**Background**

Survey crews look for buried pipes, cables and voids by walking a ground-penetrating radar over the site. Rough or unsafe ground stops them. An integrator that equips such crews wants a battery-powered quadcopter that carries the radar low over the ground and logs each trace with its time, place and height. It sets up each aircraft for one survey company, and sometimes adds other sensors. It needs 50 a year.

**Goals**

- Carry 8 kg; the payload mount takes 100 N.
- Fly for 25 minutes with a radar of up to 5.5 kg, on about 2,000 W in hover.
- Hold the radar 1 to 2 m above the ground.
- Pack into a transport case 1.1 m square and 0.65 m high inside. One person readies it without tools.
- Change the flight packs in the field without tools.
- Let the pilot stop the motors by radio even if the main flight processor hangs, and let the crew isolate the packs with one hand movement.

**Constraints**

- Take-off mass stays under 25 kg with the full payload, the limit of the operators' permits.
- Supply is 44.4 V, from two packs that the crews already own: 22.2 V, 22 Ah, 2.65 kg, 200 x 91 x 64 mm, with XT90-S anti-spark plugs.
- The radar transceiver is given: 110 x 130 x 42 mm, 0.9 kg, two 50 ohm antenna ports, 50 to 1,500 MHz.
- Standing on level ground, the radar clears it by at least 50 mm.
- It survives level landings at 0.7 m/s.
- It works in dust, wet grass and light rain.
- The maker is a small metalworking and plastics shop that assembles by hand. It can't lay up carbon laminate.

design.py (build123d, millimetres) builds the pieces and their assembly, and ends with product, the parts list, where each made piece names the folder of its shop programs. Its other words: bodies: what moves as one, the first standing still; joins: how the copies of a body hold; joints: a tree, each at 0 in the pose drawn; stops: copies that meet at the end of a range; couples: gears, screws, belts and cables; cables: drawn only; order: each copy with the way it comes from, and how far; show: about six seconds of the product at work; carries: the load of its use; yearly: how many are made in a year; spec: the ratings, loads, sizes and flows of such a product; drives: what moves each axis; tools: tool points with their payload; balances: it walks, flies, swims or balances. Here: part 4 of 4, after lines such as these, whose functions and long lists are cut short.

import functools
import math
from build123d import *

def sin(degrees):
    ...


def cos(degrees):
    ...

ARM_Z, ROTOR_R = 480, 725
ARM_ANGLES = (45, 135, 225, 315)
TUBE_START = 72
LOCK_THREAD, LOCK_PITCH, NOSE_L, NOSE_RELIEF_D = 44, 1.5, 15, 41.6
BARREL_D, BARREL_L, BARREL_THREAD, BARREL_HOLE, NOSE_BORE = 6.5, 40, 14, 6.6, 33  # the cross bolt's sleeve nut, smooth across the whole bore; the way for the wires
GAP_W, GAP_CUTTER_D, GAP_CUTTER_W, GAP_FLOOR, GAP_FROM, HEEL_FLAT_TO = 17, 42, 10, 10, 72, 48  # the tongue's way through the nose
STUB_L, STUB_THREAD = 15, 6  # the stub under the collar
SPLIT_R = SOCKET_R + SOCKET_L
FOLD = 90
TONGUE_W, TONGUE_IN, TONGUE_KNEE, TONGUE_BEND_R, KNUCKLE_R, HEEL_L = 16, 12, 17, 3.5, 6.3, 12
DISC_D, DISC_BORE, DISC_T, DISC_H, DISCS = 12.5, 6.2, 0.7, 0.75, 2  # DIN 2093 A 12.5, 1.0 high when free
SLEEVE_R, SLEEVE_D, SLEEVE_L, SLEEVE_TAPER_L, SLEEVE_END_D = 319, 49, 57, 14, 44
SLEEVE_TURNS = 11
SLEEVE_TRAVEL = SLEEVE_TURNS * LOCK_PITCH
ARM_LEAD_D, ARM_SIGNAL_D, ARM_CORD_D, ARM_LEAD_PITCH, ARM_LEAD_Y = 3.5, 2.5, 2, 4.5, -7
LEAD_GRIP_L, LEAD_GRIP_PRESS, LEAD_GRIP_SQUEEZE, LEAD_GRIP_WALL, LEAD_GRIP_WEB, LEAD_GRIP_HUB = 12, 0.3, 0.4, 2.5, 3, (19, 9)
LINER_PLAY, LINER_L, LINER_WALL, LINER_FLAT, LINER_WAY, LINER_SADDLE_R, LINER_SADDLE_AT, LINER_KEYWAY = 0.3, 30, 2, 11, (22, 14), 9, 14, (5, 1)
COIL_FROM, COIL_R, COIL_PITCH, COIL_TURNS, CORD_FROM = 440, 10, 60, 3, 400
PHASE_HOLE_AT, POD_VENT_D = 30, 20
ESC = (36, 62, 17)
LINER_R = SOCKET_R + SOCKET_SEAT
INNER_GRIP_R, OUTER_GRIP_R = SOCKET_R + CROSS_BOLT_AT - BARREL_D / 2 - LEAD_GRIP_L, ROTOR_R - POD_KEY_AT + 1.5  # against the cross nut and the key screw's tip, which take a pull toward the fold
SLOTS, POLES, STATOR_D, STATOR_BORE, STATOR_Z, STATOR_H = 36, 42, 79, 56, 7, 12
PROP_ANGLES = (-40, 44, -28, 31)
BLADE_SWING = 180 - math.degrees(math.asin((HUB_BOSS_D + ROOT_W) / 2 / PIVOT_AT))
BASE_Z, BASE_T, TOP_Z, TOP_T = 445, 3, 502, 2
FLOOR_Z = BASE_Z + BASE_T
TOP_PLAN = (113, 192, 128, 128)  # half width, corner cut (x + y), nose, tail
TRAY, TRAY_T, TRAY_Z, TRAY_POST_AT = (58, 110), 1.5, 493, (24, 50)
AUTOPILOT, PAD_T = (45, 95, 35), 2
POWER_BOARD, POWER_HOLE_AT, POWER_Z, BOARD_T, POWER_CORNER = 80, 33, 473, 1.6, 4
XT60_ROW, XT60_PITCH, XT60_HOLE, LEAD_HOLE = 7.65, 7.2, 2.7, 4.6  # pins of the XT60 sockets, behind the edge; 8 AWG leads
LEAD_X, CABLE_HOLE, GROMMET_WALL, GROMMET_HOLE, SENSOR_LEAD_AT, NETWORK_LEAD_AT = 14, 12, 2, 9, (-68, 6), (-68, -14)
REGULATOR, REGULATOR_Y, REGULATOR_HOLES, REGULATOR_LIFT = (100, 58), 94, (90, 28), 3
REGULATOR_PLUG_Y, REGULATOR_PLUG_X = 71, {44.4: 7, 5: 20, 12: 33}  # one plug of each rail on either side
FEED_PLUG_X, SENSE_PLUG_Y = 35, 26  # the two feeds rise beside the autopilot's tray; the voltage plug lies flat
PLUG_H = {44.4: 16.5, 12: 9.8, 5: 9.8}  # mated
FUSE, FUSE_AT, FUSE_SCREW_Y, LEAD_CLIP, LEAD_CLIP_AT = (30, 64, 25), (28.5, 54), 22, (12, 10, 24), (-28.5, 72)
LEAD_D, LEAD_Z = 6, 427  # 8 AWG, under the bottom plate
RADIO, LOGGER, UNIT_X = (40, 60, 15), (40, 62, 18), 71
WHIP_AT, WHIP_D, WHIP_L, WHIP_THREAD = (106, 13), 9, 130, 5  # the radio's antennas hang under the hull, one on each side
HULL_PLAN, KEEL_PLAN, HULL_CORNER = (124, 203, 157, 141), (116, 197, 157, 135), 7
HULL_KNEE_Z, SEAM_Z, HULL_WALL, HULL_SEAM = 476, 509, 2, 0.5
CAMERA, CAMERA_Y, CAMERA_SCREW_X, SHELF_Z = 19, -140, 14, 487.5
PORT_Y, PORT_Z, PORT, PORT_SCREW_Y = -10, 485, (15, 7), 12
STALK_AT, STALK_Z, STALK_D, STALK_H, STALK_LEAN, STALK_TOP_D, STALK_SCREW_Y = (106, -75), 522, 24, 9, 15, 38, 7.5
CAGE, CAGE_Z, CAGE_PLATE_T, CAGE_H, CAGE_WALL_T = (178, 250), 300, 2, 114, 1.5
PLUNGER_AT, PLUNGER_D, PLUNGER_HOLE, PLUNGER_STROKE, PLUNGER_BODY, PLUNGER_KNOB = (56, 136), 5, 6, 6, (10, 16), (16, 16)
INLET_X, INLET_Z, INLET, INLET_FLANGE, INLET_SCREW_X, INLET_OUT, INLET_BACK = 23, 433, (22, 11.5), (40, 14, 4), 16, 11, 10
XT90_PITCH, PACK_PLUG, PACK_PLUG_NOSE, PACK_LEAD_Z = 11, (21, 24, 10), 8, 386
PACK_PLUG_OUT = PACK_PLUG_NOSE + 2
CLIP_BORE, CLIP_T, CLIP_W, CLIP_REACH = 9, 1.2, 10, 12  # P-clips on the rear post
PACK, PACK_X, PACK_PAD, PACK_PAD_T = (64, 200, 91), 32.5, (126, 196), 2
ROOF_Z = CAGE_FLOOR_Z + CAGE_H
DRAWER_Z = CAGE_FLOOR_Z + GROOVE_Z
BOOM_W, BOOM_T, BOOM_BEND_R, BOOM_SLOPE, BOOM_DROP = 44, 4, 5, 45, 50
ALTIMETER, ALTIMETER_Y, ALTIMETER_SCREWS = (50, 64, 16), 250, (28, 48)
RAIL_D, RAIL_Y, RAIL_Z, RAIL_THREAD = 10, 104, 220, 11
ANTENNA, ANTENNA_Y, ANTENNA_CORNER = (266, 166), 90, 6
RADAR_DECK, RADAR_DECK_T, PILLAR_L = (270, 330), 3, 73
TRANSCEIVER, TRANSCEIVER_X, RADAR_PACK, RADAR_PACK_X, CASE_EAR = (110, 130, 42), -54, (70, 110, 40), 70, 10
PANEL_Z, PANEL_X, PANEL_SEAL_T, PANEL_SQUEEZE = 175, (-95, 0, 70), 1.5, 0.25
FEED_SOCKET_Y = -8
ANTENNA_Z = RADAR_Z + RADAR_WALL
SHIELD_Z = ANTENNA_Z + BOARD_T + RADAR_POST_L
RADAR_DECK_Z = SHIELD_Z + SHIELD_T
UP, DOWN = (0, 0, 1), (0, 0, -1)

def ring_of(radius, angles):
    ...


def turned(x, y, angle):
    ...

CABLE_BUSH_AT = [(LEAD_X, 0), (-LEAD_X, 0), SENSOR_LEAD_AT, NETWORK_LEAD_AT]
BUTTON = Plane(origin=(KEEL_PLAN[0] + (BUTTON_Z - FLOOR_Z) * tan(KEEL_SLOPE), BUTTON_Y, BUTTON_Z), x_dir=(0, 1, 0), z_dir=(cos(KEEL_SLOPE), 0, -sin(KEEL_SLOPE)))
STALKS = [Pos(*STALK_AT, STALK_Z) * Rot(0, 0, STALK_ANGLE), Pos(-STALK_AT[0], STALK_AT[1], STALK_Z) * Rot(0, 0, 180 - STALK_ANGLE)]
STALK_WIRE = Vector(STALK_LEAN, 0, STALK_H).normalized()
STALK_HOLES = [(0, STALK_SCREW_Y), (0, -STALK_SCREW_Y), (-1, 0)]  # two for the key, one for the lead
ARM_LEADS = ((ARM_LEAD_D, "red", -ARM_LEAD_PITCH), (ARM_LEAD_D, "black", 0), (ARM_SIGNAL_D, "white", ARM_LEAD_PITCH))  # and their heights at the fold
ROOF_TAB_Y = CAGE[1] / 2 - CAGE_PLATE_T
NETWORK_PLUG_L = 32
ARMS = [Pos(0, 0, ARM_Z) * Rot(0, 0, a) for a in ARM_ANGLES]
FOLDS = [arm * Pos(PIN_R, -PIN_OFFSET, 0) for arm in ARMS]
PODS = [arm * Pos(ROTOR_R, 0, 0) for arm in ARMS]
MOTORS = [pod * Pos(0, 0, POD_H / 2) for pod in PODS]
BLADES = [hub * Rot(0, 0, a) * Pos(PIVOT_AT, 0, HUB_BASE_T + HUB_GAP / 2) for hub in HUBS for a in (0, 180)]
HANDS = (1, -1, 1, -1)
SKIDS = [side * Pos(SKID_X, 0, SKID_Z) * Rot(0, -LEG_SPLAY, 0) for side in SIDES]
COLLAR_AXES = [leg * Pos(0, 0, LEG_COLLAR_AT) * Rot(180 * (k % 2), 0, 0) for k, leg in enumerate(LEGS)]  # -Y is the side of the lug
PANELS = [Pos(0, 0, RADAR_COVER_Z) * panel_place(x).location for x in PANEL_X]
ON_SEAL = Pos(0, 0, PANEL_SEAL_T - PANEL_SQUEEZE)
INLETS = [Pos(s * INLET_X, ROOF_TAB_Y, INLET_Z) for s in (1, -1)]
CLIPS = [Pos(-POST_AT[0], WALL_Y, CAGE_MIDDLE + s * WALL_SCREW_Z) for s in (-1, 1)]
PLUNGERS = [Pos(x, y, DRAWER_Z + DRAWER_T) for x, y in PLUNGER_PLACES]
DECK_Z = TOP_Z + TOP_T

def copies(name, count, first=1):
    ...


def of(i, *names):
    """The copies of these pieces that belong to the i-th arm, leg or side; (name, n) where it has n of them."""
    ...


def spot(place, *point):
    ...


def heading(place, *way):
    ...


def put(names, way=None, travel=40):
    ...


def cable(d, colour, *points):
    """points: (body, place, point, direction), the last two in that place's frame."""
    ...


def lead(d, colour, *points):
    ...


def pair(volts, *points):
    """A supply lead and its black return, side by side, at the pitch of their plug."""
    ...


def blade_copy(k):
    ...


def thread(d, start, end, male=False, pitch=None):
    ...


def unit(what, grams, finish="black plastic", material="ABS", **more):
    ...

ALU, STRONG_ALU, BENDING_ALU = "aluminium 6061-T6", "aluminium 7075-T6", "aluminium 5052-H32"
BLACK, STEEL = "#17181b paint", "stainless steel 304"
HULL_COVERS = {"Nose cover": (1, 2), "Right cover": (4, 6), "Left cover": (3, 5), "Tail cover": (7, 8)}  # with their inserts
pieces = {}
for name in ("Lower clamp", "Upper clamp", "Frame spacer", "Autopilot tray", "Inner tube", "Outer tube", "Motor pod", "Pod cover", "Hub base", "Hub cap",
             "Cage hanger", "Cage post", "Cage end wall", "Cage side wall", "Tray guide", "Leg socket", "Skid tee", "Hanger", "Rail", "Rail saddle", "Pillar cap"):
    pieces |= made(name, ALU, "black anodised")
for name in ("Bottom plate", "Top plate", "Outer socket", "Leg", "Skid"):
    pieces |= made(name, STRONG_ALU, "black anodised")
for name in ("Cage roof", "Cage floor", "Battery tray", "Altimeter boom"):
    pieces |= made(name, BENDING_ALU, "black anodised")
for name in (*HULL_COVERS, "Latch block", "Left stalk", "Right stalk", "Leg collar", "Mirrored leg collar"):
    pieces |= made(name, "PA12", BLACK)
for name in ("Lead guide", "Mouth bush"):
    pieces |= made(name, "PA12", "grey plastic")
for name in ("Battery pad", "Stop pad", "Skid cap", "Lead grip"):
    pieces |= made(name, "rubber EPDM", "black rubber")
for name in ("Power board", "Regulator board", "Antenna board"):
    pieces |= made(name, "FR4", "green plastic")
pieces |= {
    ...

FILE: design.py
    "Radar battery": unit("lithium-ion battery pack 11.1 V 73 Wh in a hard case, with protection board and thermistor", 480, "blue plastic"),
    "Absorber": unit("ferrite-loaded radar absorber block", 400, "dark grey rubber", "foam"),
    "Fold spring": unit("disc spring DIN 2093 A 12.5, 12.5 x 6.2 x 0.7, free height 1.0", 0.5, "blackened steel", "spring steel"),
    "Fold washer": unit("phenolic friction washer 6.4 x 12 x 0.5", 0.1, "brown plastic", "phenolic laminate"),
    "Cross nut": unit("sleeve nut M5 x 40, barrel 6.5, hexagon socket", 9, "blackened steel", STEEL, threads=[thread(5, (0, 0, -BARREL_L), (0, 0, BARREL_THREAD - BARREL_L))]),
    "Collar stub": unit("aluminium hexagon standoff M4 x 15, male and female", 1.6, "black anodised", ALU, threads=[thread(4, (0, 0, 0), (0, 0, -STUB_THREAD), True)]),
    "Tube bush": unit("flanged rubber cable bush 26 x 33", 3, "black rubber", "rubber EPDM"),
    "Panel seal": unit("flat rubber sealing washer 12 x 16 x 1.5", 0.2, "black rubber", "rubber EPDM"),
    **{name: unit("flanged rubber cable bush 8 x 12", 1, "black rubber", "rubber EPDM") for name in ("Cable bush", "Phase bush")},
    "Tray seal": unit("rubber sealing washer with steel backing, 4.3 x 16 x 2.5", 1.4, "black rubber", "rubber EPDM"),
    "Pillar seal": unit("closed-cell EPDM sponge sealing washer 8 x 28 x 8", 0.7, "black rubber", "foam"),
    "Pillar washer": unit("large washer ISO 7093 M5, 5.3 x 15 x 1.2, A2", 1.5, "stainless steel", STEEL),
    "Feed grommet": unit("rubber grommet 5 x 9, for a 1 mm panel", 0.4, "black rubber", "rubber EPDM"),
    "Regulator spacer": unit("nylon spacer 3.2 x 6 x 3", 0.1, "white plastic", "PA6"),
    "Board post": unit("nylon hexagon standoff M3 x 25", 0.6, "white plastic", "PA6", threads=[thread(3, (0, 0, 0), (0, 0, POWER_Z - FLOOR_Z))]),
    "Tray post": unit("aluminium hexagon standoff M3 x 45", 2.3, "red anodised", ALU, threads=[thread(3, (0, 0, 0), (0, 0, TRAY_Z - FLOOR_Z))]),
}
STANDARD = {
    "ISO4762 M3x8": ["Receiver screw"], "ISO4762 M3x10": ["Foot screw"], "ISO4762 M3x12": ["Pod pinch screw", "Socket pinch screw", "Tee pinch screw"], "ISO4762 M3x20": ["Clamp screw"],
    "ISO4762 M4x8": ["Motor screw"], "ISO4762 M4x30": ["Payload screw"], "ISO4762 M5x12": ["Cross bolt"],
    "ISO7380 M3x6": ["Case screw", "Inlet screw"], "ISO7380 M3x10": ["Post screw", "Altimeter screw"], "ISO7380 M3x22": ["Hub screw", "Skid screw", "Leg screw"], "ISO7380 M3x30": ["Collar screw"],
    "ISO7380 M3x8": ["Top plate screw", "Lower spacer screw", "Upper spacer screw", "Board screw", "Tray screw", "Regulator screw", "Hull screw", "Camera screw", "Port screw", "Canopy screw", "Cover screw", "Pod key screw"],
    "ISO7380 M4x10": ["Leg socket screw", "Upper hanger screw", "Lower hanger screw", "Wall screw", "Clip screw", "Holder screw"],
    "ISO7380 M4x12": ["Deck screw"], "ISO7380 M4x16": ["Radar tray screw", "Rail screw"], "ISO7380 M4x35": ["Saddle screw"], "ISO7380 M5x12": ["Roof screw", "Pillar screw"], "ISO7380 M5x20": ["Floor screw"],
    "ISO10511 M3": ["Collar nut", "Plunger nut"], "ISO10511 M4": ["Pivot nut", "Boom nut", "Payload nut"], "ISO7040 M6": ["Fold nut"], "ISO4035 M12x1": ["Button nut", "Panel nut"],
    "INSERT M3x6": ["Hull insert", "Camera insert", "Canopy insert"], "STUD M3x10": ["Plunger stud"], "STUD M4x15": ["Boom screw"],
    "ISO7089 M4": ["Payload washer"], "NYLON M5": ["Blade washer"], "ISO2338 3x8": ["Tube dowel", "Root dowel"], "ORING 39x1.5": ["Sleeve ring"],
}
pieces |= {name: {"bought": size} for size, names in STANDARD.items() for name in names}
for name in ("Cross bolt", "Fold nut", "Payload screw", "Wall screw", "Roof screw", "Port screw", "Skid screw", "Leg screw", "Collar screw", "Tee pinch screw", "Socket pinch screw",
             "Rail screw", "Saddle screw", "Pod key screw"):
    pieces[name]["finish"] = "blackened steel"

MOTOR_FIXED = ("Motor base", "Stator core", "Stator winding", ("Bearing outer ring", 2))
MOTOR_TURNING = ("Motor bell", "Rotor ring", "Magnet ring", "Shaft cap", ("Bearing inner ring", 2))
UNLOCKED = 360 * SLEEVE_TURNS
bodies, joints, couples, stops, drives, joins, cables = {"frame": ["Bottom plate-1"]}, [], [], [], [], [], []
for i, arm in enumerate(ARMS):
    n, before = i + 1, (i - 1) % 4
    bodies[f"arm {n}"] = [f"Lead grip-{2 * n}"] + of(i, "Outer socket", "Mouth bush", "Fold washer", "Outer tube", "Tube dowel", "Stop ring", "Motor pod", ("Pod pinch screw", 2), "Pod key screw", "Phase bush", "Pod cover", ("Cover screw", 4), "Speed controller", ("Motor screw", 4), *MOTOR_FIXED)
    bodies[f"sleeve {n}"] = of(i, "Lock sleeve", "Sleeve ring")
    bodies[f"rotor {n}"] = of(i, *MOTOR_TURNING, "Hub base", "Hub cap", ("Hub screw", 4), ("Blade washer", 4), ("Pivot bolt", 2), ("Pivot nut", 2))
    in_line = {f"rotor {k + 1}": (ARM_ANGLES[k] - PROP_ANGLES[k] + 90) % 180 - 90 for k in (i, before)}
    joints += [
        {"name": f"fold {n}", "type": "hinge", "on": "frame", "moves": f"arm {n}", "at": spot(FOLDS[i], 0, 0, 0), "axis": DOWN, "range": [0, FOLD], "after": {f"lock {n}.turn": UNLOCKED, **in_line},
         "holds_by": of(i, "Fold washer", "Inner socket")},
        {"name": f"lock {n}", "type": "turn-slide", "on": f"arm {n}", "moves": f"sleeve {n}", "at": spot(arm, SLEEVE_R, 0, 0), "axis": heading(arm, 1, 0, 0),
         "range": {"slide": [0, SLEEVE_TRAVEL], "turn": [0, UNLOCKED]}},
        {"name": f"rotor {n}", "type": "hinge", "on": f"arm {n}", "moves": f"rotor {n}", "at": spot(MOTORS[i], 0, 0, 0), "axis": [0, 0, HANDS[i]]},
    ]
    stops += [{"joint": f"fold {n}", "at": at, "between": of(i, "Outer socket", "Inner socket")} for at in (0, FOLD)]
    # The sleeve is a union nut on the outer socket. The inner socket's thread leads it; at the end of the last turn it is free and only slides
    couples += [{"follows": f"lock {n}.slide", "drive": f"lock {n}.turn", "ratio": LOCK_PITCH / 360, "between": of(i, "Lock sleeve", "Inner socket")}]
    stops += [{"joint": f"lock {n}.slide", "at": at, "between": of(i, "Lock sleeve", other)} for at, other in ((0, "Outer socket"), (SLEEVE_TRAVEL, "Stop ring"))]
    drives += [{"joint": f"rotor {n}", "by": of(i, "Stator core", "Magnet ring"), "rated": 1.95, "peak": 3, "speed": 3950 * 6, "brake": False}]
    for k in (2 * i, 2 * i + 1):
        blade = f"blade {n}{'ab'[k % 2]}"
        bodies[blade] = [blade_copy(k)]
        joints += [{"name": blade, "type": "hinge", "on": f"rotor {n}", "moves": blade, "at": spot(BLADES[k], 0, 0, 0), "axis": UP, "range": [-round(BLADE_SWING, 1), round(BLADE_SWING, 1)],
                    "holds_by": [f"Blade washer-{2 * k + 2}", blade_copy(k)]}]
        stops += [{"joint": blade, "at": s * round(BLADE_SWING, 1), "between": [blade_copy(k), f"Hub base-{n}"]} for s in (1, -1)]
    joins += [[*of(i, *pair), kind] for *pair, kind in (
        ("Inner tube", "Inner socket", "glue"), ("Outer tube", "Outer socket", "glue"), ("Tube dowel", "Outer socket", "press"), ("Outer tube", "Motor pod", "clamp"), ("Speed controller", "Pod cover", "glue"),
        ("Fold washer", "Outer socket", "glue"), ("Tube bush", "Inner tube", "press"), ("Phase bush", "Motor pod", "press"), ("Leg", "Leg socket", "clamp"), ("Leg", "Skid tee", "clamp"),
        ("Lead guide", "Inner socket", "glue"), ("Mouth bush", "Outer socket", "glue"))]
    joins += [[grip, pipe, "press"] for grip, pipe in zip(of(i, ("Lead grip", 2)), of(i, "Inner tube", "Outer tube"))]
    joins += [[f"Arm socket-{n}", "Power board-1", "solder"], [f"Skid cap-{n}", f"Skid-{i // 2 + 1}", "glue"], [f"Canopy insert-{n}", f"Latch block-{n}", "press"], [f"Latch block-{n}", "Canopy-1", "glue"]]
    collar = f"{('Leg collar', 'Mirrored leg collar')[i % 2]}-{i // 2 + 1}"
    joins += [[f"Leg-{n}", collar, "clamp"], [f"Root dowel-{n}", f"Lower clamp-{2 * i + 1}", "press"]]
bodies["tray"] = of(0, "Battery tray", "Battery pad", ("Stop pad", 2), ("Battery", 2), ("Battery strap", 2), ("Plunger body", 2), ("Plunger stud", 4), ("Plunger nut", 4))
joints += [{"name": "tray", "type": "slide", "on": "frame", "moves": "tray", "at": [0, 0, DRAWER_Z], "axis": [0, 1, 0], "range": [0, CAGE[1]], "comes_out": True,
            "after": {"plug 1": PACK_PLUG_OUT, "plug 2": PACK_PLUG_OUT, "latch 1": PLUNGER_STROKE, "latch 2": PLUNGER_STROKE}, "holds_by": ["Plunger pin-1", "Cage floor-1"]}]
for i, plunger in enumerate(PLUNGERS):
    bodies[f"latch {i + 1}"] = of(i, "Plunger pin")
    joints += [{"name": f"latch {i + 1}", "type": "slide", "on": "tray", "moves": f"latch {i + 1}", "at": spot(plunger, 0, 0, 0), "axis": UP, "range": [0, PLUNGER_STROKE], "holds_by": of(i, "Plunger pin", "Plunger body")}]
stops += [{"joint": "tray", "at": 0, "between": ["Battery tray-1", "Cage end wall-1"]}]
for n, inlet in enumerate(INLETS, 1):
    bodies[f"plug {n}"] = [f"Battery plug-{n}"]
    joints += [{"name": f"plug {n}", "type": "slide", "on": "frame", "moves": f"plug {n}", "at": spot(inlet, 0, INLET_OUT, 0), "axis": [0, 1, 0], "range": [0, PACK_PLUG_OUT], "comes_out": True,
                "holds_by": [f"Battery plug-{n}", f"Battery socket-{n}"]}]  # the contacts' friction keeps it in
joins += [[f"Hull insert-{k}", f"{name}-1", "press"] for name, inserts in HULL_COVERS.items() for k in inserts] + [[c, "Nose cover-1", "press"] for c in copies("Camera insert", 2)]
joins += [[a, b, "glue"] for a, b in (("Nose window-1", "Nose cover-1"), ("Left stalk-1", "Canopy-1"), ("Right stalk-1", "Canopy-1"), ("Current sensor-1", "Bottom plate-1"), ("Damping pad-1", "Autopilot tray-1"), ("Autopilot-1", "Damping pad-1"), ("Radio-1", "Top plate-1"),
                                      ("Logger-1", "Top plate-1"), ("Battery pad-1", "Battery tray-1"), ("Stop pad-1", "Battery tray-1"), ("Stop pad-2", "Battery tray-1"),
                                      ("Radar gasket-1", "Radar tray-1"), ("Absorber-1", "Antenna shield-1"), ("Absorber-2", "Antenna shield-2"))]
joins += [[c, "Bottom plate-1", "press"] for c in copies("Cable bush", len(CABLE_BUSH_AT))] + [[c, "Cage floor-1", "press"] for c in copies("Boom screw", 2)] + [[c, "Battery tray-1", "press"] for c in copies("Plunger stud", 4)]
joins += [[strap, held, "tie"] for strap in copies("Battery strap", 2) for held in copies("Battery", 2) + ["Battery tray-1"]]

# Rails and what hangs on them
# 44.4 V, 45 A in hover, 128 A peak: two packs > XT90-S plugs > inlets, in series > 8 AWG leads > 125 A fuse > Hall sensor > power board.
#   The fuse carries 110% for four hours. Its studs take the pull of the live lead, and a clamp that of the return.
#   Four XT60 outlets > 14 AWG pairs in the arms > 60 A speed controllers > three phase wires to each motor, 32 A peak. No brakes, no encoders.
#   A divider on the power board > the autopilot's voltage input: 2.26 V at 50.4 V; it warns at 43.2 V and lands at 42 V.
#   Two feeds, each with a 4 A fuse on the power board > regulator board, where each converter has a 1.5 A fuse of its own.
# 5 V, 1.5 A, once from each feed: regulator board > the autopilot's two inputs > both receivers (CAN), current sensor, arming button, service port.
# 12 V, 1.5 A, from the second feed: regulator board > radio > camera; regulator board > logger > altimeter. Radio and logger each have a serial lead to the autopilot.
#   The radio has a coaxial lead to each of its antennas. The logger has an Ethernet lead to the radar, and gives each trace its time, place and height.
# Stop: the arming button and the radio's kill switch act on the autopilot's failsafe processor, which ends the signal to all four controllers even if the main one hangs;
#   they then cut their motors. Either pack's plug, in the open at the tail, isolates the aircraft with one pull.
# 11.1 V, 0.8 A, the radar's own: its battery > switch > transceiver > one coaxial lead and balun to each antenna; charging and Ethernet sockets.
X, BACK, AHEAD, LESS_X = (1, 0, 0), (0, 1, 0), (0, -1, 0), (-1, 0, 0)
PILOT_Z = TRAY_Z + TRAY_T + PAD_T
PORTS_Z = PILOT_Z + AUTOPILOT[2] / 2
POWER_TOP, REGULATOR_TOP = POWER_Z + BOARD_T, DECK_Z + REGULATOR_LIFT + BOARD_T
for i, arm in enumerate(ARMS):
    outer, sx, sy = f"arm {i + 1}", math.copysign(1, cos(ARM_ANGLES[i])), math.copysign(1, sin(ARM_ANGLES[i]))
    for (d, colour, z), pin, phase in zip(ARM_LEADS, (XT60_PITCH / 2, -XT60_PITCH / 2, 0), (240, 120, 0)):
        start = [("frame", arm, (POWER_BOARD / 2 + 16, pin, POWER_TOP + 4.1 - ARM_Z), X), ("frame", arm, (100, -6, z), X)] if pin else [
            ("frame", Location(), (sx * AUTOPILOT[0] / 2, sy * 30, PILOT_Z + 9), (sx, 0, 0)), ("frame", Location(), (sx * 37, sy * 35, PILOT_Z), (sx * 0.3, sy * 0.3, -1)), ("frame", arm, (TUBE_START, 0, 6), X), ("frame", arm, (110, -6, z), X)]
        inner_grip, outer_grip = [[(body, arm, (r + x, ARM_LEAD_Y, z), X) for x in (0, LEAD_GRIP_L)] for body, r in (("frame", INNER_GRIP_R), (outer, OUTER_GRIP_R))]
        fold = [("frame", arm, (LINER_R + LINER_SADDLE_AT, LINER_SADDLE_R - LINER_FLAT + ARM_LEAD_D / 2 + 0.2, z), X), *[(outer, arm, (r, 0, z), X) for r in (SPLIT_R, CORD_FROM)]]
        coil = [(outer, arm, (COIL_FROM + COIL_PITCH * a / 360, *turned(0, COIL_R, a + phase)), (COIL_PITCH, *turned(-math.tau * COIL_R, 0, a + phase))) for a in range(0, 360 * COIL_TURNS + 1, 90)]
        cables += [cable(d, colour, *start, *inner_grip, *fold, *coil, *outer_grip, (outer, PODS[i], (-ESC[0] / 2, ARM_LEAD_Y + 2 * z, -8), X))]
    cables += [cable(ARM_CORD_D, "grey", (outer, arm, (CORD_FROM, 0, 0), X), (outer, arm, (OUTER_GRIP_R + LEAD_GRIP_WEB, 0, 0), X))]  # the elastic cord, hitched round the three leads, 3 N
    for x, y in ring_of(1.6, (0, 120, 240)):
        cables += [cable(2.5, "black", (outer, PODS[i], (ESC[0] / 2, 2.5 * y, -8), X), (outer, PODS[i], (PHASE_HOLE_AT + x, y, 6), UP), (outer, MOTORS[i], (PHASE_HOLE_AT + x, y, STATOR_Z - 3), UP))]
PLUG_BACK, INLET_PINS_Y, LEAD_LOOP = INLET_OUT + PACK_PLUG[1], ROOF_TAB_Y - INLET_BACK, (INLET_Z - PACK_LEAD_Z) / 2
for n, (s, inlet) in enumerate(zip((1, -1), INLETS), 1):
    for pin, colour in ((XT90_PITCH / 2, "red"), (-XT90_PITCH / 2, "black")):
        cables += [cable(LEAD_D, colour, ("tray", Location(), (s * PACK_X + pin, PACK[1] / 2, PACK_LEAD_Z), BACK), (f"plug {n}", inlet, (s * 2 + pin, PLUG_BACK, -2 * LEAD_LOOP), BACK),
                         (f"plug {n}", inlet, (pin, PLUG_BACK + LEAD_LOOP, -LEAD_LOOP), UP), (f"plug {n}", inlet, (pin, PLUG_BACK, 0), AHEAD))]
for s, (x, y), half in ((1, FUSE_AT, FUSE[1] / 2), (-1, LEAD_CLIP_AT, LEAD_CLIP[1] / 2)):
    from_pack = [((s * (INLET_X + XT90_PITCH / 2), INLET_PINS_Y, INLET_Z), AHEAD), ((x, y + half, LEAD_Z), AHEAD)]
    to_board = [((s * 22, FUSE_AT[1] - FUSE[1] / 2, LEAD_Z), (-s * 0.35, -1, 0)), ((s * LEAD_X, 0, BASE_Z), UP), ((s * LEAD_X, 0, POWER_Z), UP)]
    cables += [lead(LEAD_D, "red", *from_pack), lead(LEAD_D, "red", *to_board)] if s > 0 else [lead(LEAD_D, "black", *from_pack, ((x, y - half, LEAD_Z), AHEAD), *to_board)]
    stalk, plug = STALKS[s < 0], {volts: (s * x, REGULATOR_PLUG_Y, REGULATOR_TOP + PLUG_H[volts]) for volts, x in REGULATOR_PLUG_X.items()}
    cables += [cable(3, "black", ("frame", stalk, (STALK_LEAN, 0, STALK_H), -STALK_WIRE), ("frame", stalk, (*STALK_HOLES[2], -3), DOWN), ("frame", stalk, (-14, 0, -10), LESS_X), ("frame", Location(), (s * 66, -52, 513), (-s, 0.3, 0)),
                     ("frame", Location(), (s * 22, -42, PORTS_Z + 11), (-s, 0.1, 0)), ("frame", Location(), (s * 9, -40, PORTS_Z - 2), DOWN))]
    cables += pair(44.4, ((s * FEED_PLUG_X, 0, POWER_TOP + PLUG_H[44.4]), UP), ((s * FEED_PLUG_X, 0, DECK_Z), UP), ((s * FEED_PLUG_X, 22, 527), (0, 1, 0.3)), ((s * 11, 61, 534), (-s * 0.5, 1, 0)), (plug[44.4], DOWN))
    cables += pair(5, (plug[5], UP), ((s * 17, 61, 526), (-s * 0.4, -1, 0)), ((s * 9, 40, PORTS_Z - 2), DOWN))
    cables += pair(12, (plug[12], UP), ((s * 38, 62, 526), (s * 0.6, -1, 0)), ((s * 56, 44, DECK_Z + 12), (s * 0.6, -0.8, -0.4)), ((s * 62, 30, DECK_Z + 8), AHEAD))
    cables += [lead(2.5, "grey", ((s * (UNIT_X - RADIO[0] / 2), 22, DECK_Z + 6), (-s, 0, 0)), ((s * AUTOPILOT[0] / 2, 22, PILOT_Z + 11), (-s, 0, 0)))]
    rise = [((s * WHIP_AT[0], WHIP_AT[1], FLOOR_Z + 8), UP), ((s * (TOP_PLAN[0] + 3), WHIP_AT[1], TOP_Z), UP)]
    across = [((-100, WHIP_AT[1], 520), (1, 0, 0.9)), ((-50, WHIP_AT[1], 536), X), ((40, WHIP_AT[1], 536), X), ((UNIT_X - 11, WHIP_AT[1], DECK_Z + RADIO[2]), DOWN)]
    cables += [lead(1.8, "brown", *rise, *(across if s < 0 else [((TOP_PLAN[0] - 5, WHIP_AT[1], DECK_Z + 6), LESS_X), ((UNIT_X + RADIO[0] / 2, WHIP_AT[1], DECK_Z + 6), LESS_X)]))]
CASE_Z, LINK_R = RADAR_DECK_Z + RADAR_DECK_T, INLET_X - XT90_PITCH / 2
PANEL_BACK, PANEL_WAY = [spot(place * ON_SEAL, 0, 0, -17) for place in PANELS], heading(PANELS[0], 0, 0, 1)


def to_logger(beside, bush_at, y):
    """Up through both clips, over the cage's roof, and through a bush and the hatch."""
    low, high = [spot(clip, beside - CLIP_REACH, CLIP_BORE / 2 + CLIP_T, 0) for clip in CLIPS]
    x = -62 + beside * 1.3
    return [((*low[:2], low[2] - CLIP_W), UP), ((*high[:2], ROOF_Z - 3), UP), ((x - 15, 115, 430), (0.8, -1, 0.1)), ((x, 85, 429), AHEAD), ((x, bush_at[1] + 20, LEAD_Z), AHEAD), ((*bush_at, BASE_Z), UP),
            ((*bush_at, 465), UP), ((-53, y, 486), (1, 0, 0.6)), ((-37, y, DECK_Z), UP), ((LOGGER[0] / 2 - UNIT_X, y, DECK_Z + 14), LESS_X)]


cables += [
    lead(LEAD_D, "red", ((LINK_R, INLET_PINS_Y, INLET_Z), AHEAD), ((0, INLET_PINS_Y - LINK_R - 1, INLET_Z), LESS_X), ((-LINK_R, INLET_PINS_Y, INLET_Z), BACK)),
    lead(2, "grey", ((0, SENSE_PLUG_Y + 3, POWER_TOP + 2.2), BACK), ((0, 48, POWER_TOP + 5), (0, 1, 0.2)), ((0, 61, TRAY_Z - 1), UP), ((0, AUTOPILOT[1] / 2, PILOT_Z + 8), AHEAD)),
    lead(2, "grey", ((LEAD_X + 12, -7, FLOOR_Z + 6), X), ((56, -7, FLOOR_Z + 8), (1, 0, 0.2)), ((66, -7, 472), UP), ((46, -8, 493), (-1, -0.2, 0.5)), ((AUTOPILOT[0] / 2, -10, PILOT_Z + 5), LESS_X)),
    cable(2, "grey", ("frame", BUTTON.location, (0, 0, -17), DOWN), ("frame", Location(), (70, 6, 484), (-1, 0.1, 0.3)), ("frame", Location(), (AUTOPILOT[0] / 2, 10, PILOT_Z + 5), LESS_X)),
    lead(3, "black", ((HULL_PLAN[0] - HULL_WALL - 14, PORT_Y, PORT_Z), LESS_X), ((60, -16, 494), (-1, 0, 0.2)), ((AUTOPILOT[0] / 2, -18, PILOT_Z + 6), LESS_X)),
    lead(2, "yellow", ((0, CAMERA_Y + CAMERA / 2 - 1.5, SHELF_Z + 7), BACK), ((4, -112, SHELF_Z + 8), BACK), ((14, -92, 511), (0.4, 1, 0.3)), ((54, -56, 520), (0.6, 1, 0)), ((UNIT_X - 8, -RADIO[1] / 2, DECK_Z + 8), BACK)),
    lead(3.5, "black", ((-ALTIMETER[0] / 2, ALTIMETER_Y - 20, CAGE_Z - BOOM_DROP - BOOM_T - 8), LESS_X), ((-72, 185, 260), (-0.5, -1, 0.5)), *to_logger(2.5, SENSOR_LEAD_AT, -8)),
    lead(4.5, "black", (spot(PANELS[0] * ON_SEAL, 0, 0, 2 + NETWORK_PLUG_L), PANEL_WAY), ((PANEL_X[0], 256, 202), UP), ((PANEL_X[0], 190, 248), (0, -1, 0.5)), *to_logger(-2, NETWORK_LEAD_AT, -20)),
    *[lead(2.5, "black", ((0, s * (ANTENNA_Y + FEED_SOCKET_Y), ANTENNA_Z + BOARD_T), UP), ((0, s * ANTENNA_Y, SHIELD_Z - 10), UP), ((0, s * ANTENNA_Y, CASE_Z + 8), UP),
           ((-20, s * TRANSCEIVER[1] / 2, CASE_Z + 30), (0, -s, 0))) for s in (1, -1)],
    lead(3, "red", ((RADAR_PACK_X - 15, RADAR_PACK[1] / 2, CASE_Z + 25), BACK), ((PANEL_BACK[1][0] + 2, *PANEL_BACK[1][1:]), BACK)),
    lead(3, "red", ((PANEL_BACK[1][0] - 2, *PANEL_BACK[1][1:]), AHEAD), ((TRANSCEIVER_X + 22, TRANSCEIVER[1] / 2, CASE_Z + 20), AHEAD)),
    lead(3, "black", ((RADAR_PACK_X - RADAR_PACK[0] / 2, 0, CASE_Z + 20), LESS_X), ((TRANSCEIVER_X + TRANSCEIVER[0] / 2, 0, CASE_Z + 20), LESS_X)),
    lead(5, "blue", (PANEL_BACK[0], AHEAD), ((TRANSCEIVER_X - 20, TRANSCEIVER[1] / 2, CASE_Z + 25), AHEAD)),
    lead(4, "black", (PANEL_BACK[2], AHEAD), ((RADAR_PACK_X, RADAR_PACK[1] / 2, CASE_Z + 25), AHEAD)),
]


def arm_steps(i):
    """The leads are drawn through their grips, guide and bush as these go in, and get their plugs afterwards."""
    out, side, grips = heading(ARMS[i], 1, 0, 0), heading(ARMS[i], 0, -1, 0), of(i, ("Lead grip", 2))
    return [
        {"group": f"sleeve {i + 1}", "steps": [put(of(i, "Lock sleeve")), put(of(i, "Sleeve ring"), out)]},
        {"group": f"tongue {i + 1}", "steps": [put(of(i, "Outer socket")), put(of(i, "Mouth bush"), out, 50), put(of(i, "Fold washer"), DOWN)]},
        {"group": f"cover {i + 1}", "steps": [put(of(i, "Pod cover")), put(of(i, "Speed controller"), UP)]},
        {"group": f"arm {i + 1}", "steps": [
            put(of(i, "Inner tube")), put(of(i, "Tube bush"), [-v for v in out]), put(grips[0], out), put(of(i, "Inner socket"), out, 70), put(of(i, "Cross nut", "Collar stub"), DOWN), put(of(i, "Cross bolt"), UP, 70), put(of(i, "Lead guide"), out),
            {"put": [f"@tongue {i + 1}"], "path": [[0, 0, (GAP_W - TONGUE_W) / 4], [50 * v for v in out]]}, put(of(i, "Fold pin"), UP, 50), *[put(disc, DOWN) for disc in of(i, ("Fold spring", DISCS))], put(of(i, "Fold nut"), DOWN),
            put(of(i, "Outer tube"), out, 70), put(of(i, "Tube dowel"), UP), put(grips[1], out),
            put(f"@sleeve {i + 1}", out, 380), put(of(i, "Stop ring"), out, 320), put(of(i, "Motor pod"), out, 60), put(of(i, "Pod key screw"), side), put(of(i, ("Pod pinch screw", 2)), UP), put(of(i, "Phase bush"), DOWN, 50),
            put(of(i, *MOTOR_FIXED, *MOTOR_TURNING), UP), put(of(i, ("Motor screw", 4)), DOWN, 60), put(f"@cover {i + 1}", DOWN), put(of(i, ("Cover screw", 4)), DOWN)]},
        put(f"@arm {i + 1}", UP, 60), put(of(i, ("Upper clamp", 2)), UP), put(of(i, ("Clamp screw", 4)), UP),
    ]


def propeller_steps(i):
    washers = of(i, ("Blade washer", 4))
    return [
        {"group": f"propeller {i + 1}", "steps": [put(of(i, "Hub base")), put(washers[::2], UP), put([blade_copy(2 * i), blade_copy(2 * i + 1)], UP), put(washers[1::2], UP), put(of(i, "Hub cap"), UP),
                                                  put(of(i, ("Pivot bolt", 2)), UP), put(of(i, ("Pivot nut", 2)), DOWN)]},
        put(f"@propeller {i + 1}", UP), put(of(i, ("Hub screw", 4)), UP),
    ]


def gear_steps(k):
    """One side's legs and skid."""
    down, outward, along = heading(SKIDS[k], 0, 0, -1), heading(SKIDS[k], 1, 0, 0), heading(SKIDS[k], 0, 1, 0)
    back, tees, caps = [-v for v in along], of(k, ("Skid tee", 2)), of(k, ("Skid cap", 2))
    return [
        put(of(k, ("Leg", 2)), down, 50), put(of(k, ("Leg screw", 2), ("Socket pinch screw", 2)), along, 30), put(of(k, "Leg collar", "Mirrored leg collar"), down, 380),
        *[step for n in (2 * k, 2 * k + 1) for step in (put(of(n, "Collar screw"), heading(COLLAR_AXES[n], 0, -1, 0)), put(of(n, "Collar nut"), heading(COLLAR_AXES[n], 0, 1, 0), 15))],
        {"group": f"skid {k + 1}", "steps": [put(of(k, "Skid")), put(tees[0], back, 220), put(tees[1], along, 220), put(of(k, ("Skid screw", 2)), outward), put(caps[0], back, 60), put(caps[1], along, 60)]},
        put(f"@skid {k + 1}", down, 50), put(of(k, ("Tee pinch screw", 2)), along, 20),
    ]


def cover_steps(name, way, *fittings):
    return [{"group": name.lower(), "steps": [put(f"{name}-1"), put([f"Hull insert-{k}" for k in HULL_COVERS[name]], DOWN), *fittings]}, put(f"@{name.lower()}", way, 60)]


SIDE_WAYS = (X, LESS_X)
order = [
    put("Bottom plate-1"), put(copies("Cable bush", len(CABLE_BUSH_AT)) + copies("Antenna socket", 2), UP), put(copies("Antenna nut", 2), DOWN), put("Current sensor-1", UP),
    put(copies("Leg socket", 4), DOWN), put(copies("Leg socket screw", 12), UP), put(copies("Cage hanger", 4), DOWN), put(copies("Upper hanger screw", 4), UP),
    put(copies("Lower clamp", 8), UP, 80), put(copies("Foot screw", 16), DOWN, 15), put(copies("Root dowel", 4), UP), put(copies("Frame spacer", 8), UP, 80), put(copies("Lower spacer screw", 8), DOWN),

    put(copies("Board post", 4) + copies("Tray post", 4), UP, 80), put(copies("Post screw", 8), DOWN), put(["Main fuse-1", "Lead clip-1"], DOWN), put(copies("Holder screw", 3), UP),
    {"group": "power board", "steps": [put("Power board-1"), put(copies("Arm socket", 4), UP)]},
    put("@power board", UP, 60), put(copies("Board screw", 4), UP),
    *[step for i in range(4) for step in arm_steps(i)],
    *[put(of(i, "Arm plug"), heading(ARMS[i], 1, 0, 0), 12) for i in range(4)],
    put("Autopilot tray-1", UP), put(copies("Tray screw", 4), UP), put("Damping pad-1", UP), put("Autopilot-1", UP),
    put("Top plate-1", UP), put(copies("Top plate screw", 16) + copies("Upper spacer screw", 8), UP),
    put(copies("Regulator spacer", 4), UP), put("Regulator board-1", UP), put(copies("Regulator screw", 4), UP), put(["Radio-1", "Logger-1"], UP),
    *cover_steps("Nose cover", AHEAD, put(copies("Camera insert", 2), UP), put("Nose window-1", AHEAD), put("Camera-1", BACK), put(copies("Camera screw", 2), UP)), *cover_steps("Tail cover", BACK),
    *cover_steps("Left cover", X, put("Arming button-1", BUTTON.z_dir), put("Button nut-1", -BUTTON.z_dir), put("Service port-1", LESS_X), put(copies("Port screw", 2), X)),
    *cover_steps("Right cover", LESS_X), put(copies("Hull screw", 8), DOWN),
    {"group": "cage roof", "steps": [put("Cage roof-1"), put(copies("Battery socket", 2), AHEAD), put(copies("Inlet screw", 4), BACK), put(copies("Cage post", 4), DOWN), put(copies("Roof screw", 4), UP)]},
    put("@cage roof", DOWN), put(copies("Lower hanger screw", 4), DOWN), put(copies("Cage side wall", 2), DOWN),
    {"group": "boom", "steps": [put("Altimeter boom-1"), put("Altimeter-1", DOWN), put(copies("Altimeter screw", 4), UP)]},
    {"group": "cage floor", "steps": [put("Cage floor-1"), put(copies("Boom screw", 2), UP), put("@boom", DOWN), put(copies("Boom nut", 2), DOWN), put(copies("Tray guide", 2), UP)]},
    put("@cage floor", DOWN), put(copies("Floor screw", 4), DOWN), put("Cage end wall-1", AHEAD), put(copies("Wall screw", 4), AHEAD), put(copies("Cable clip", 2), BACK), put(copies("Clip screw", 2), BACK),
    *gear_steps(0), *gear_steps(1), put(copies("Radio antenna", 2), DOWN, 15),
    # The latch blocks are screwed into the lip's notches first, so that the hull itself places them while the canopy is bonded on.
    *[{"group": f"latch block {k + 1}", "steps": [put(of(k, "Latch block")), put(of(k, "Canopy insert"), SIDE_WAYS[k // 2])]} for k in range(4)],
    *[put(f"@latch block {k + 1}", UP) for k in range(4)], *[put(of(k, ("Canopy screw", 2)), way) for k, way in enumerate(SIDE_WAYS)],
    {"group": "canopy", "steps": [put("Canopy-1"), put(["Left stalk-1", "Right stalk-1"], UP), put(copies("Satellite receiver", 2), UP), put(copies("Receiver screw", 4), DOWN)]},
    put("@canopy", UP, 60),
    {"group": "radar cover", "steps": [put("Radar cover-1"), put(copies("Panel seal", 3), PANEL_WAY), put(["Ethernet socket-1", "Radar switch-1", "Charging socket-1"], PANEL_WAY), put(copies("Panel nut", 3), [-v for v in PANEL_WAY])]},
    *[{"group": f"rail {k + 1}", "steps": [put(f"Rail-{k + 1}"), put(f"Rail saddle-{a}", X), put(f"Rail saddle-{b}", LESS_X)]} for k, (a, b) in enumerate(((4, 3), (1, 2)))],
    {"group": "radar deck", "steps": [put("Radar deck-1"), put(copies("Radar pillar", 4), UP), put(copies("Pillar washer", 4), DOWN), put(copies("Pillar screw", 4), DOWN)]},
    {"group": "radar", "steps": [
        put("Radar tray-1"), put(copies("Antenna board", 2), UP, 80), put(copies("Antenna post", 8), UP, 80), put(copies("Tray seal", 8), DOWN), put(copies("Radar tray screw", 8), DOWN),
        put(copies("Absorber", 2), UP, 80), put(copies("Antenna shield", 2), UP, 80),
        put(copies("Feed grommet", 2), UP), put("@radar deck", UP), put(copies("Deck screw", 8), UP), put(["Radar transceiver-1", "Radar battery-1"], UP), put(copies("Case screw", 8), UP), put("Radar gasket-1", UP),
        put(copies("Pillar cap", 4), UP), put(copies("Pillar seal", 4), UP), put("@radar cover", UP, 90), put("@rail 1", UP), put("@rail 2", UP), put(copies("Saddle screw", 4), UP),
        *[step for k, way in enumerate(SIDE_WAYS) for step in (put(of(k, "Hanger"), way), put(of(k, ("Rail screw", 2)), way))]]},
    {"put": ["@radar"], "path": [[0, 0, -45], [0, -500, 0]]},
    *[step for k, (out, back) in enumerate((SIDE_WAYS, SIDE_WAYS[::-1])) for step in (put(of(k, ("Payload screw", 2)), out), put(of(k, ("Payload washer", 2)), back, 15), put(of(k, ("Payload nut", 2)), back, 15))],
    put("Network plug-1", PANEL_WAY, 15),
    *[step for i in range(4) for step in propeller_steps(i)],
    {"group": "tray", "steps": [put("Battery tray-1"), put(copies("Plunger stud", 4), DOWN), put("Battery pad-1", UP), put("Stop pad-1", AHEAD), put("Stop pad-2", BACK), put(copies("Battery", 2), UP),
                                {"put": copies("Battery strap", 2), "in_place": "threaded"}]},
    # The plungers are nutted down with the tray at home, so that each pin is set in its slot.
    put("@tray", BACK, CAGE[1] + 10), *[{"put": of(i, "Plunger body", "Plunger pin"), "path": [[0, 0, 22], [0, 60, 0]]} for i in range(2)],
    {"put": copies("Plunger nut", 4), "path": [[0, 0, 40], [0, 60, 0]]}, put(copies("Battery plug", 2), BACK),
]

ARM_NUMBERS = range(1, 5)
IN_LINE = {f"rotor {i + 1}": (ARM_ANGLES[i] - PROP_ANGLES[i] + 90) % 180 - 90 for i in range(4)}
product = {
    "name": "Survey quadcopter with ground-penetrating radar",
    "yearly": 50,
    "pieces": pieces, "bodies": bodies, "joins": joins, "joints": joints, "couples": couples, "stops": stops, "drives": drives, "cables": cables, "order": order,
    "tools": [{"on": "Rail-1", "at": [0, 0, RAIL_Z], "payload_kg": 8}],
    "balances": True,
    "carries": [{"on": ["Rail-1", "Rail-2"], "newtons": 100}],
    "show": [
        {"move": {**IN_LINE, **{f"lock {n}.turn": UNLOCKED for n in ARM_NUMBERS}}, "seconds": 0.6},
        {"move": {f"fold {n}": FOLD for n in ARM_NUMBERS}, "seconds": 0.9},
        {"move": {f"fold {n}": 0 for n in ARM_NUMBERS}, "seconds": 0.9},
        {"move": {f"lock {n}.turn": 0 for n in ARM_NUMBERS}, "seconds": 0.6},
        {"move": {f"rotor {n}": 2160 for n in ARM_NUMBERS}, "seconds": 3.5, "steady": True},
    ],
    # The four arms are alike, so full thrust is stated for one rear and one front arm; the third load is a landing at 0.7 m/s.
    "spec": {"grams": 18000, "volts": 44.4, "watts": 2000, "run_hours": 0.42,
             "loads": [*[{"on": f"Motor pod-{i + 1}", "newtons": 93, "way": UP, "at": spot(MOTORS[i], 0, 0, 0)} for i in (0, 3)],
                       {"on": "Bottom plate-1", "newtons": 1200, "way": DOWN, "at": [0, 0, FLOOR_Z]}]},
}
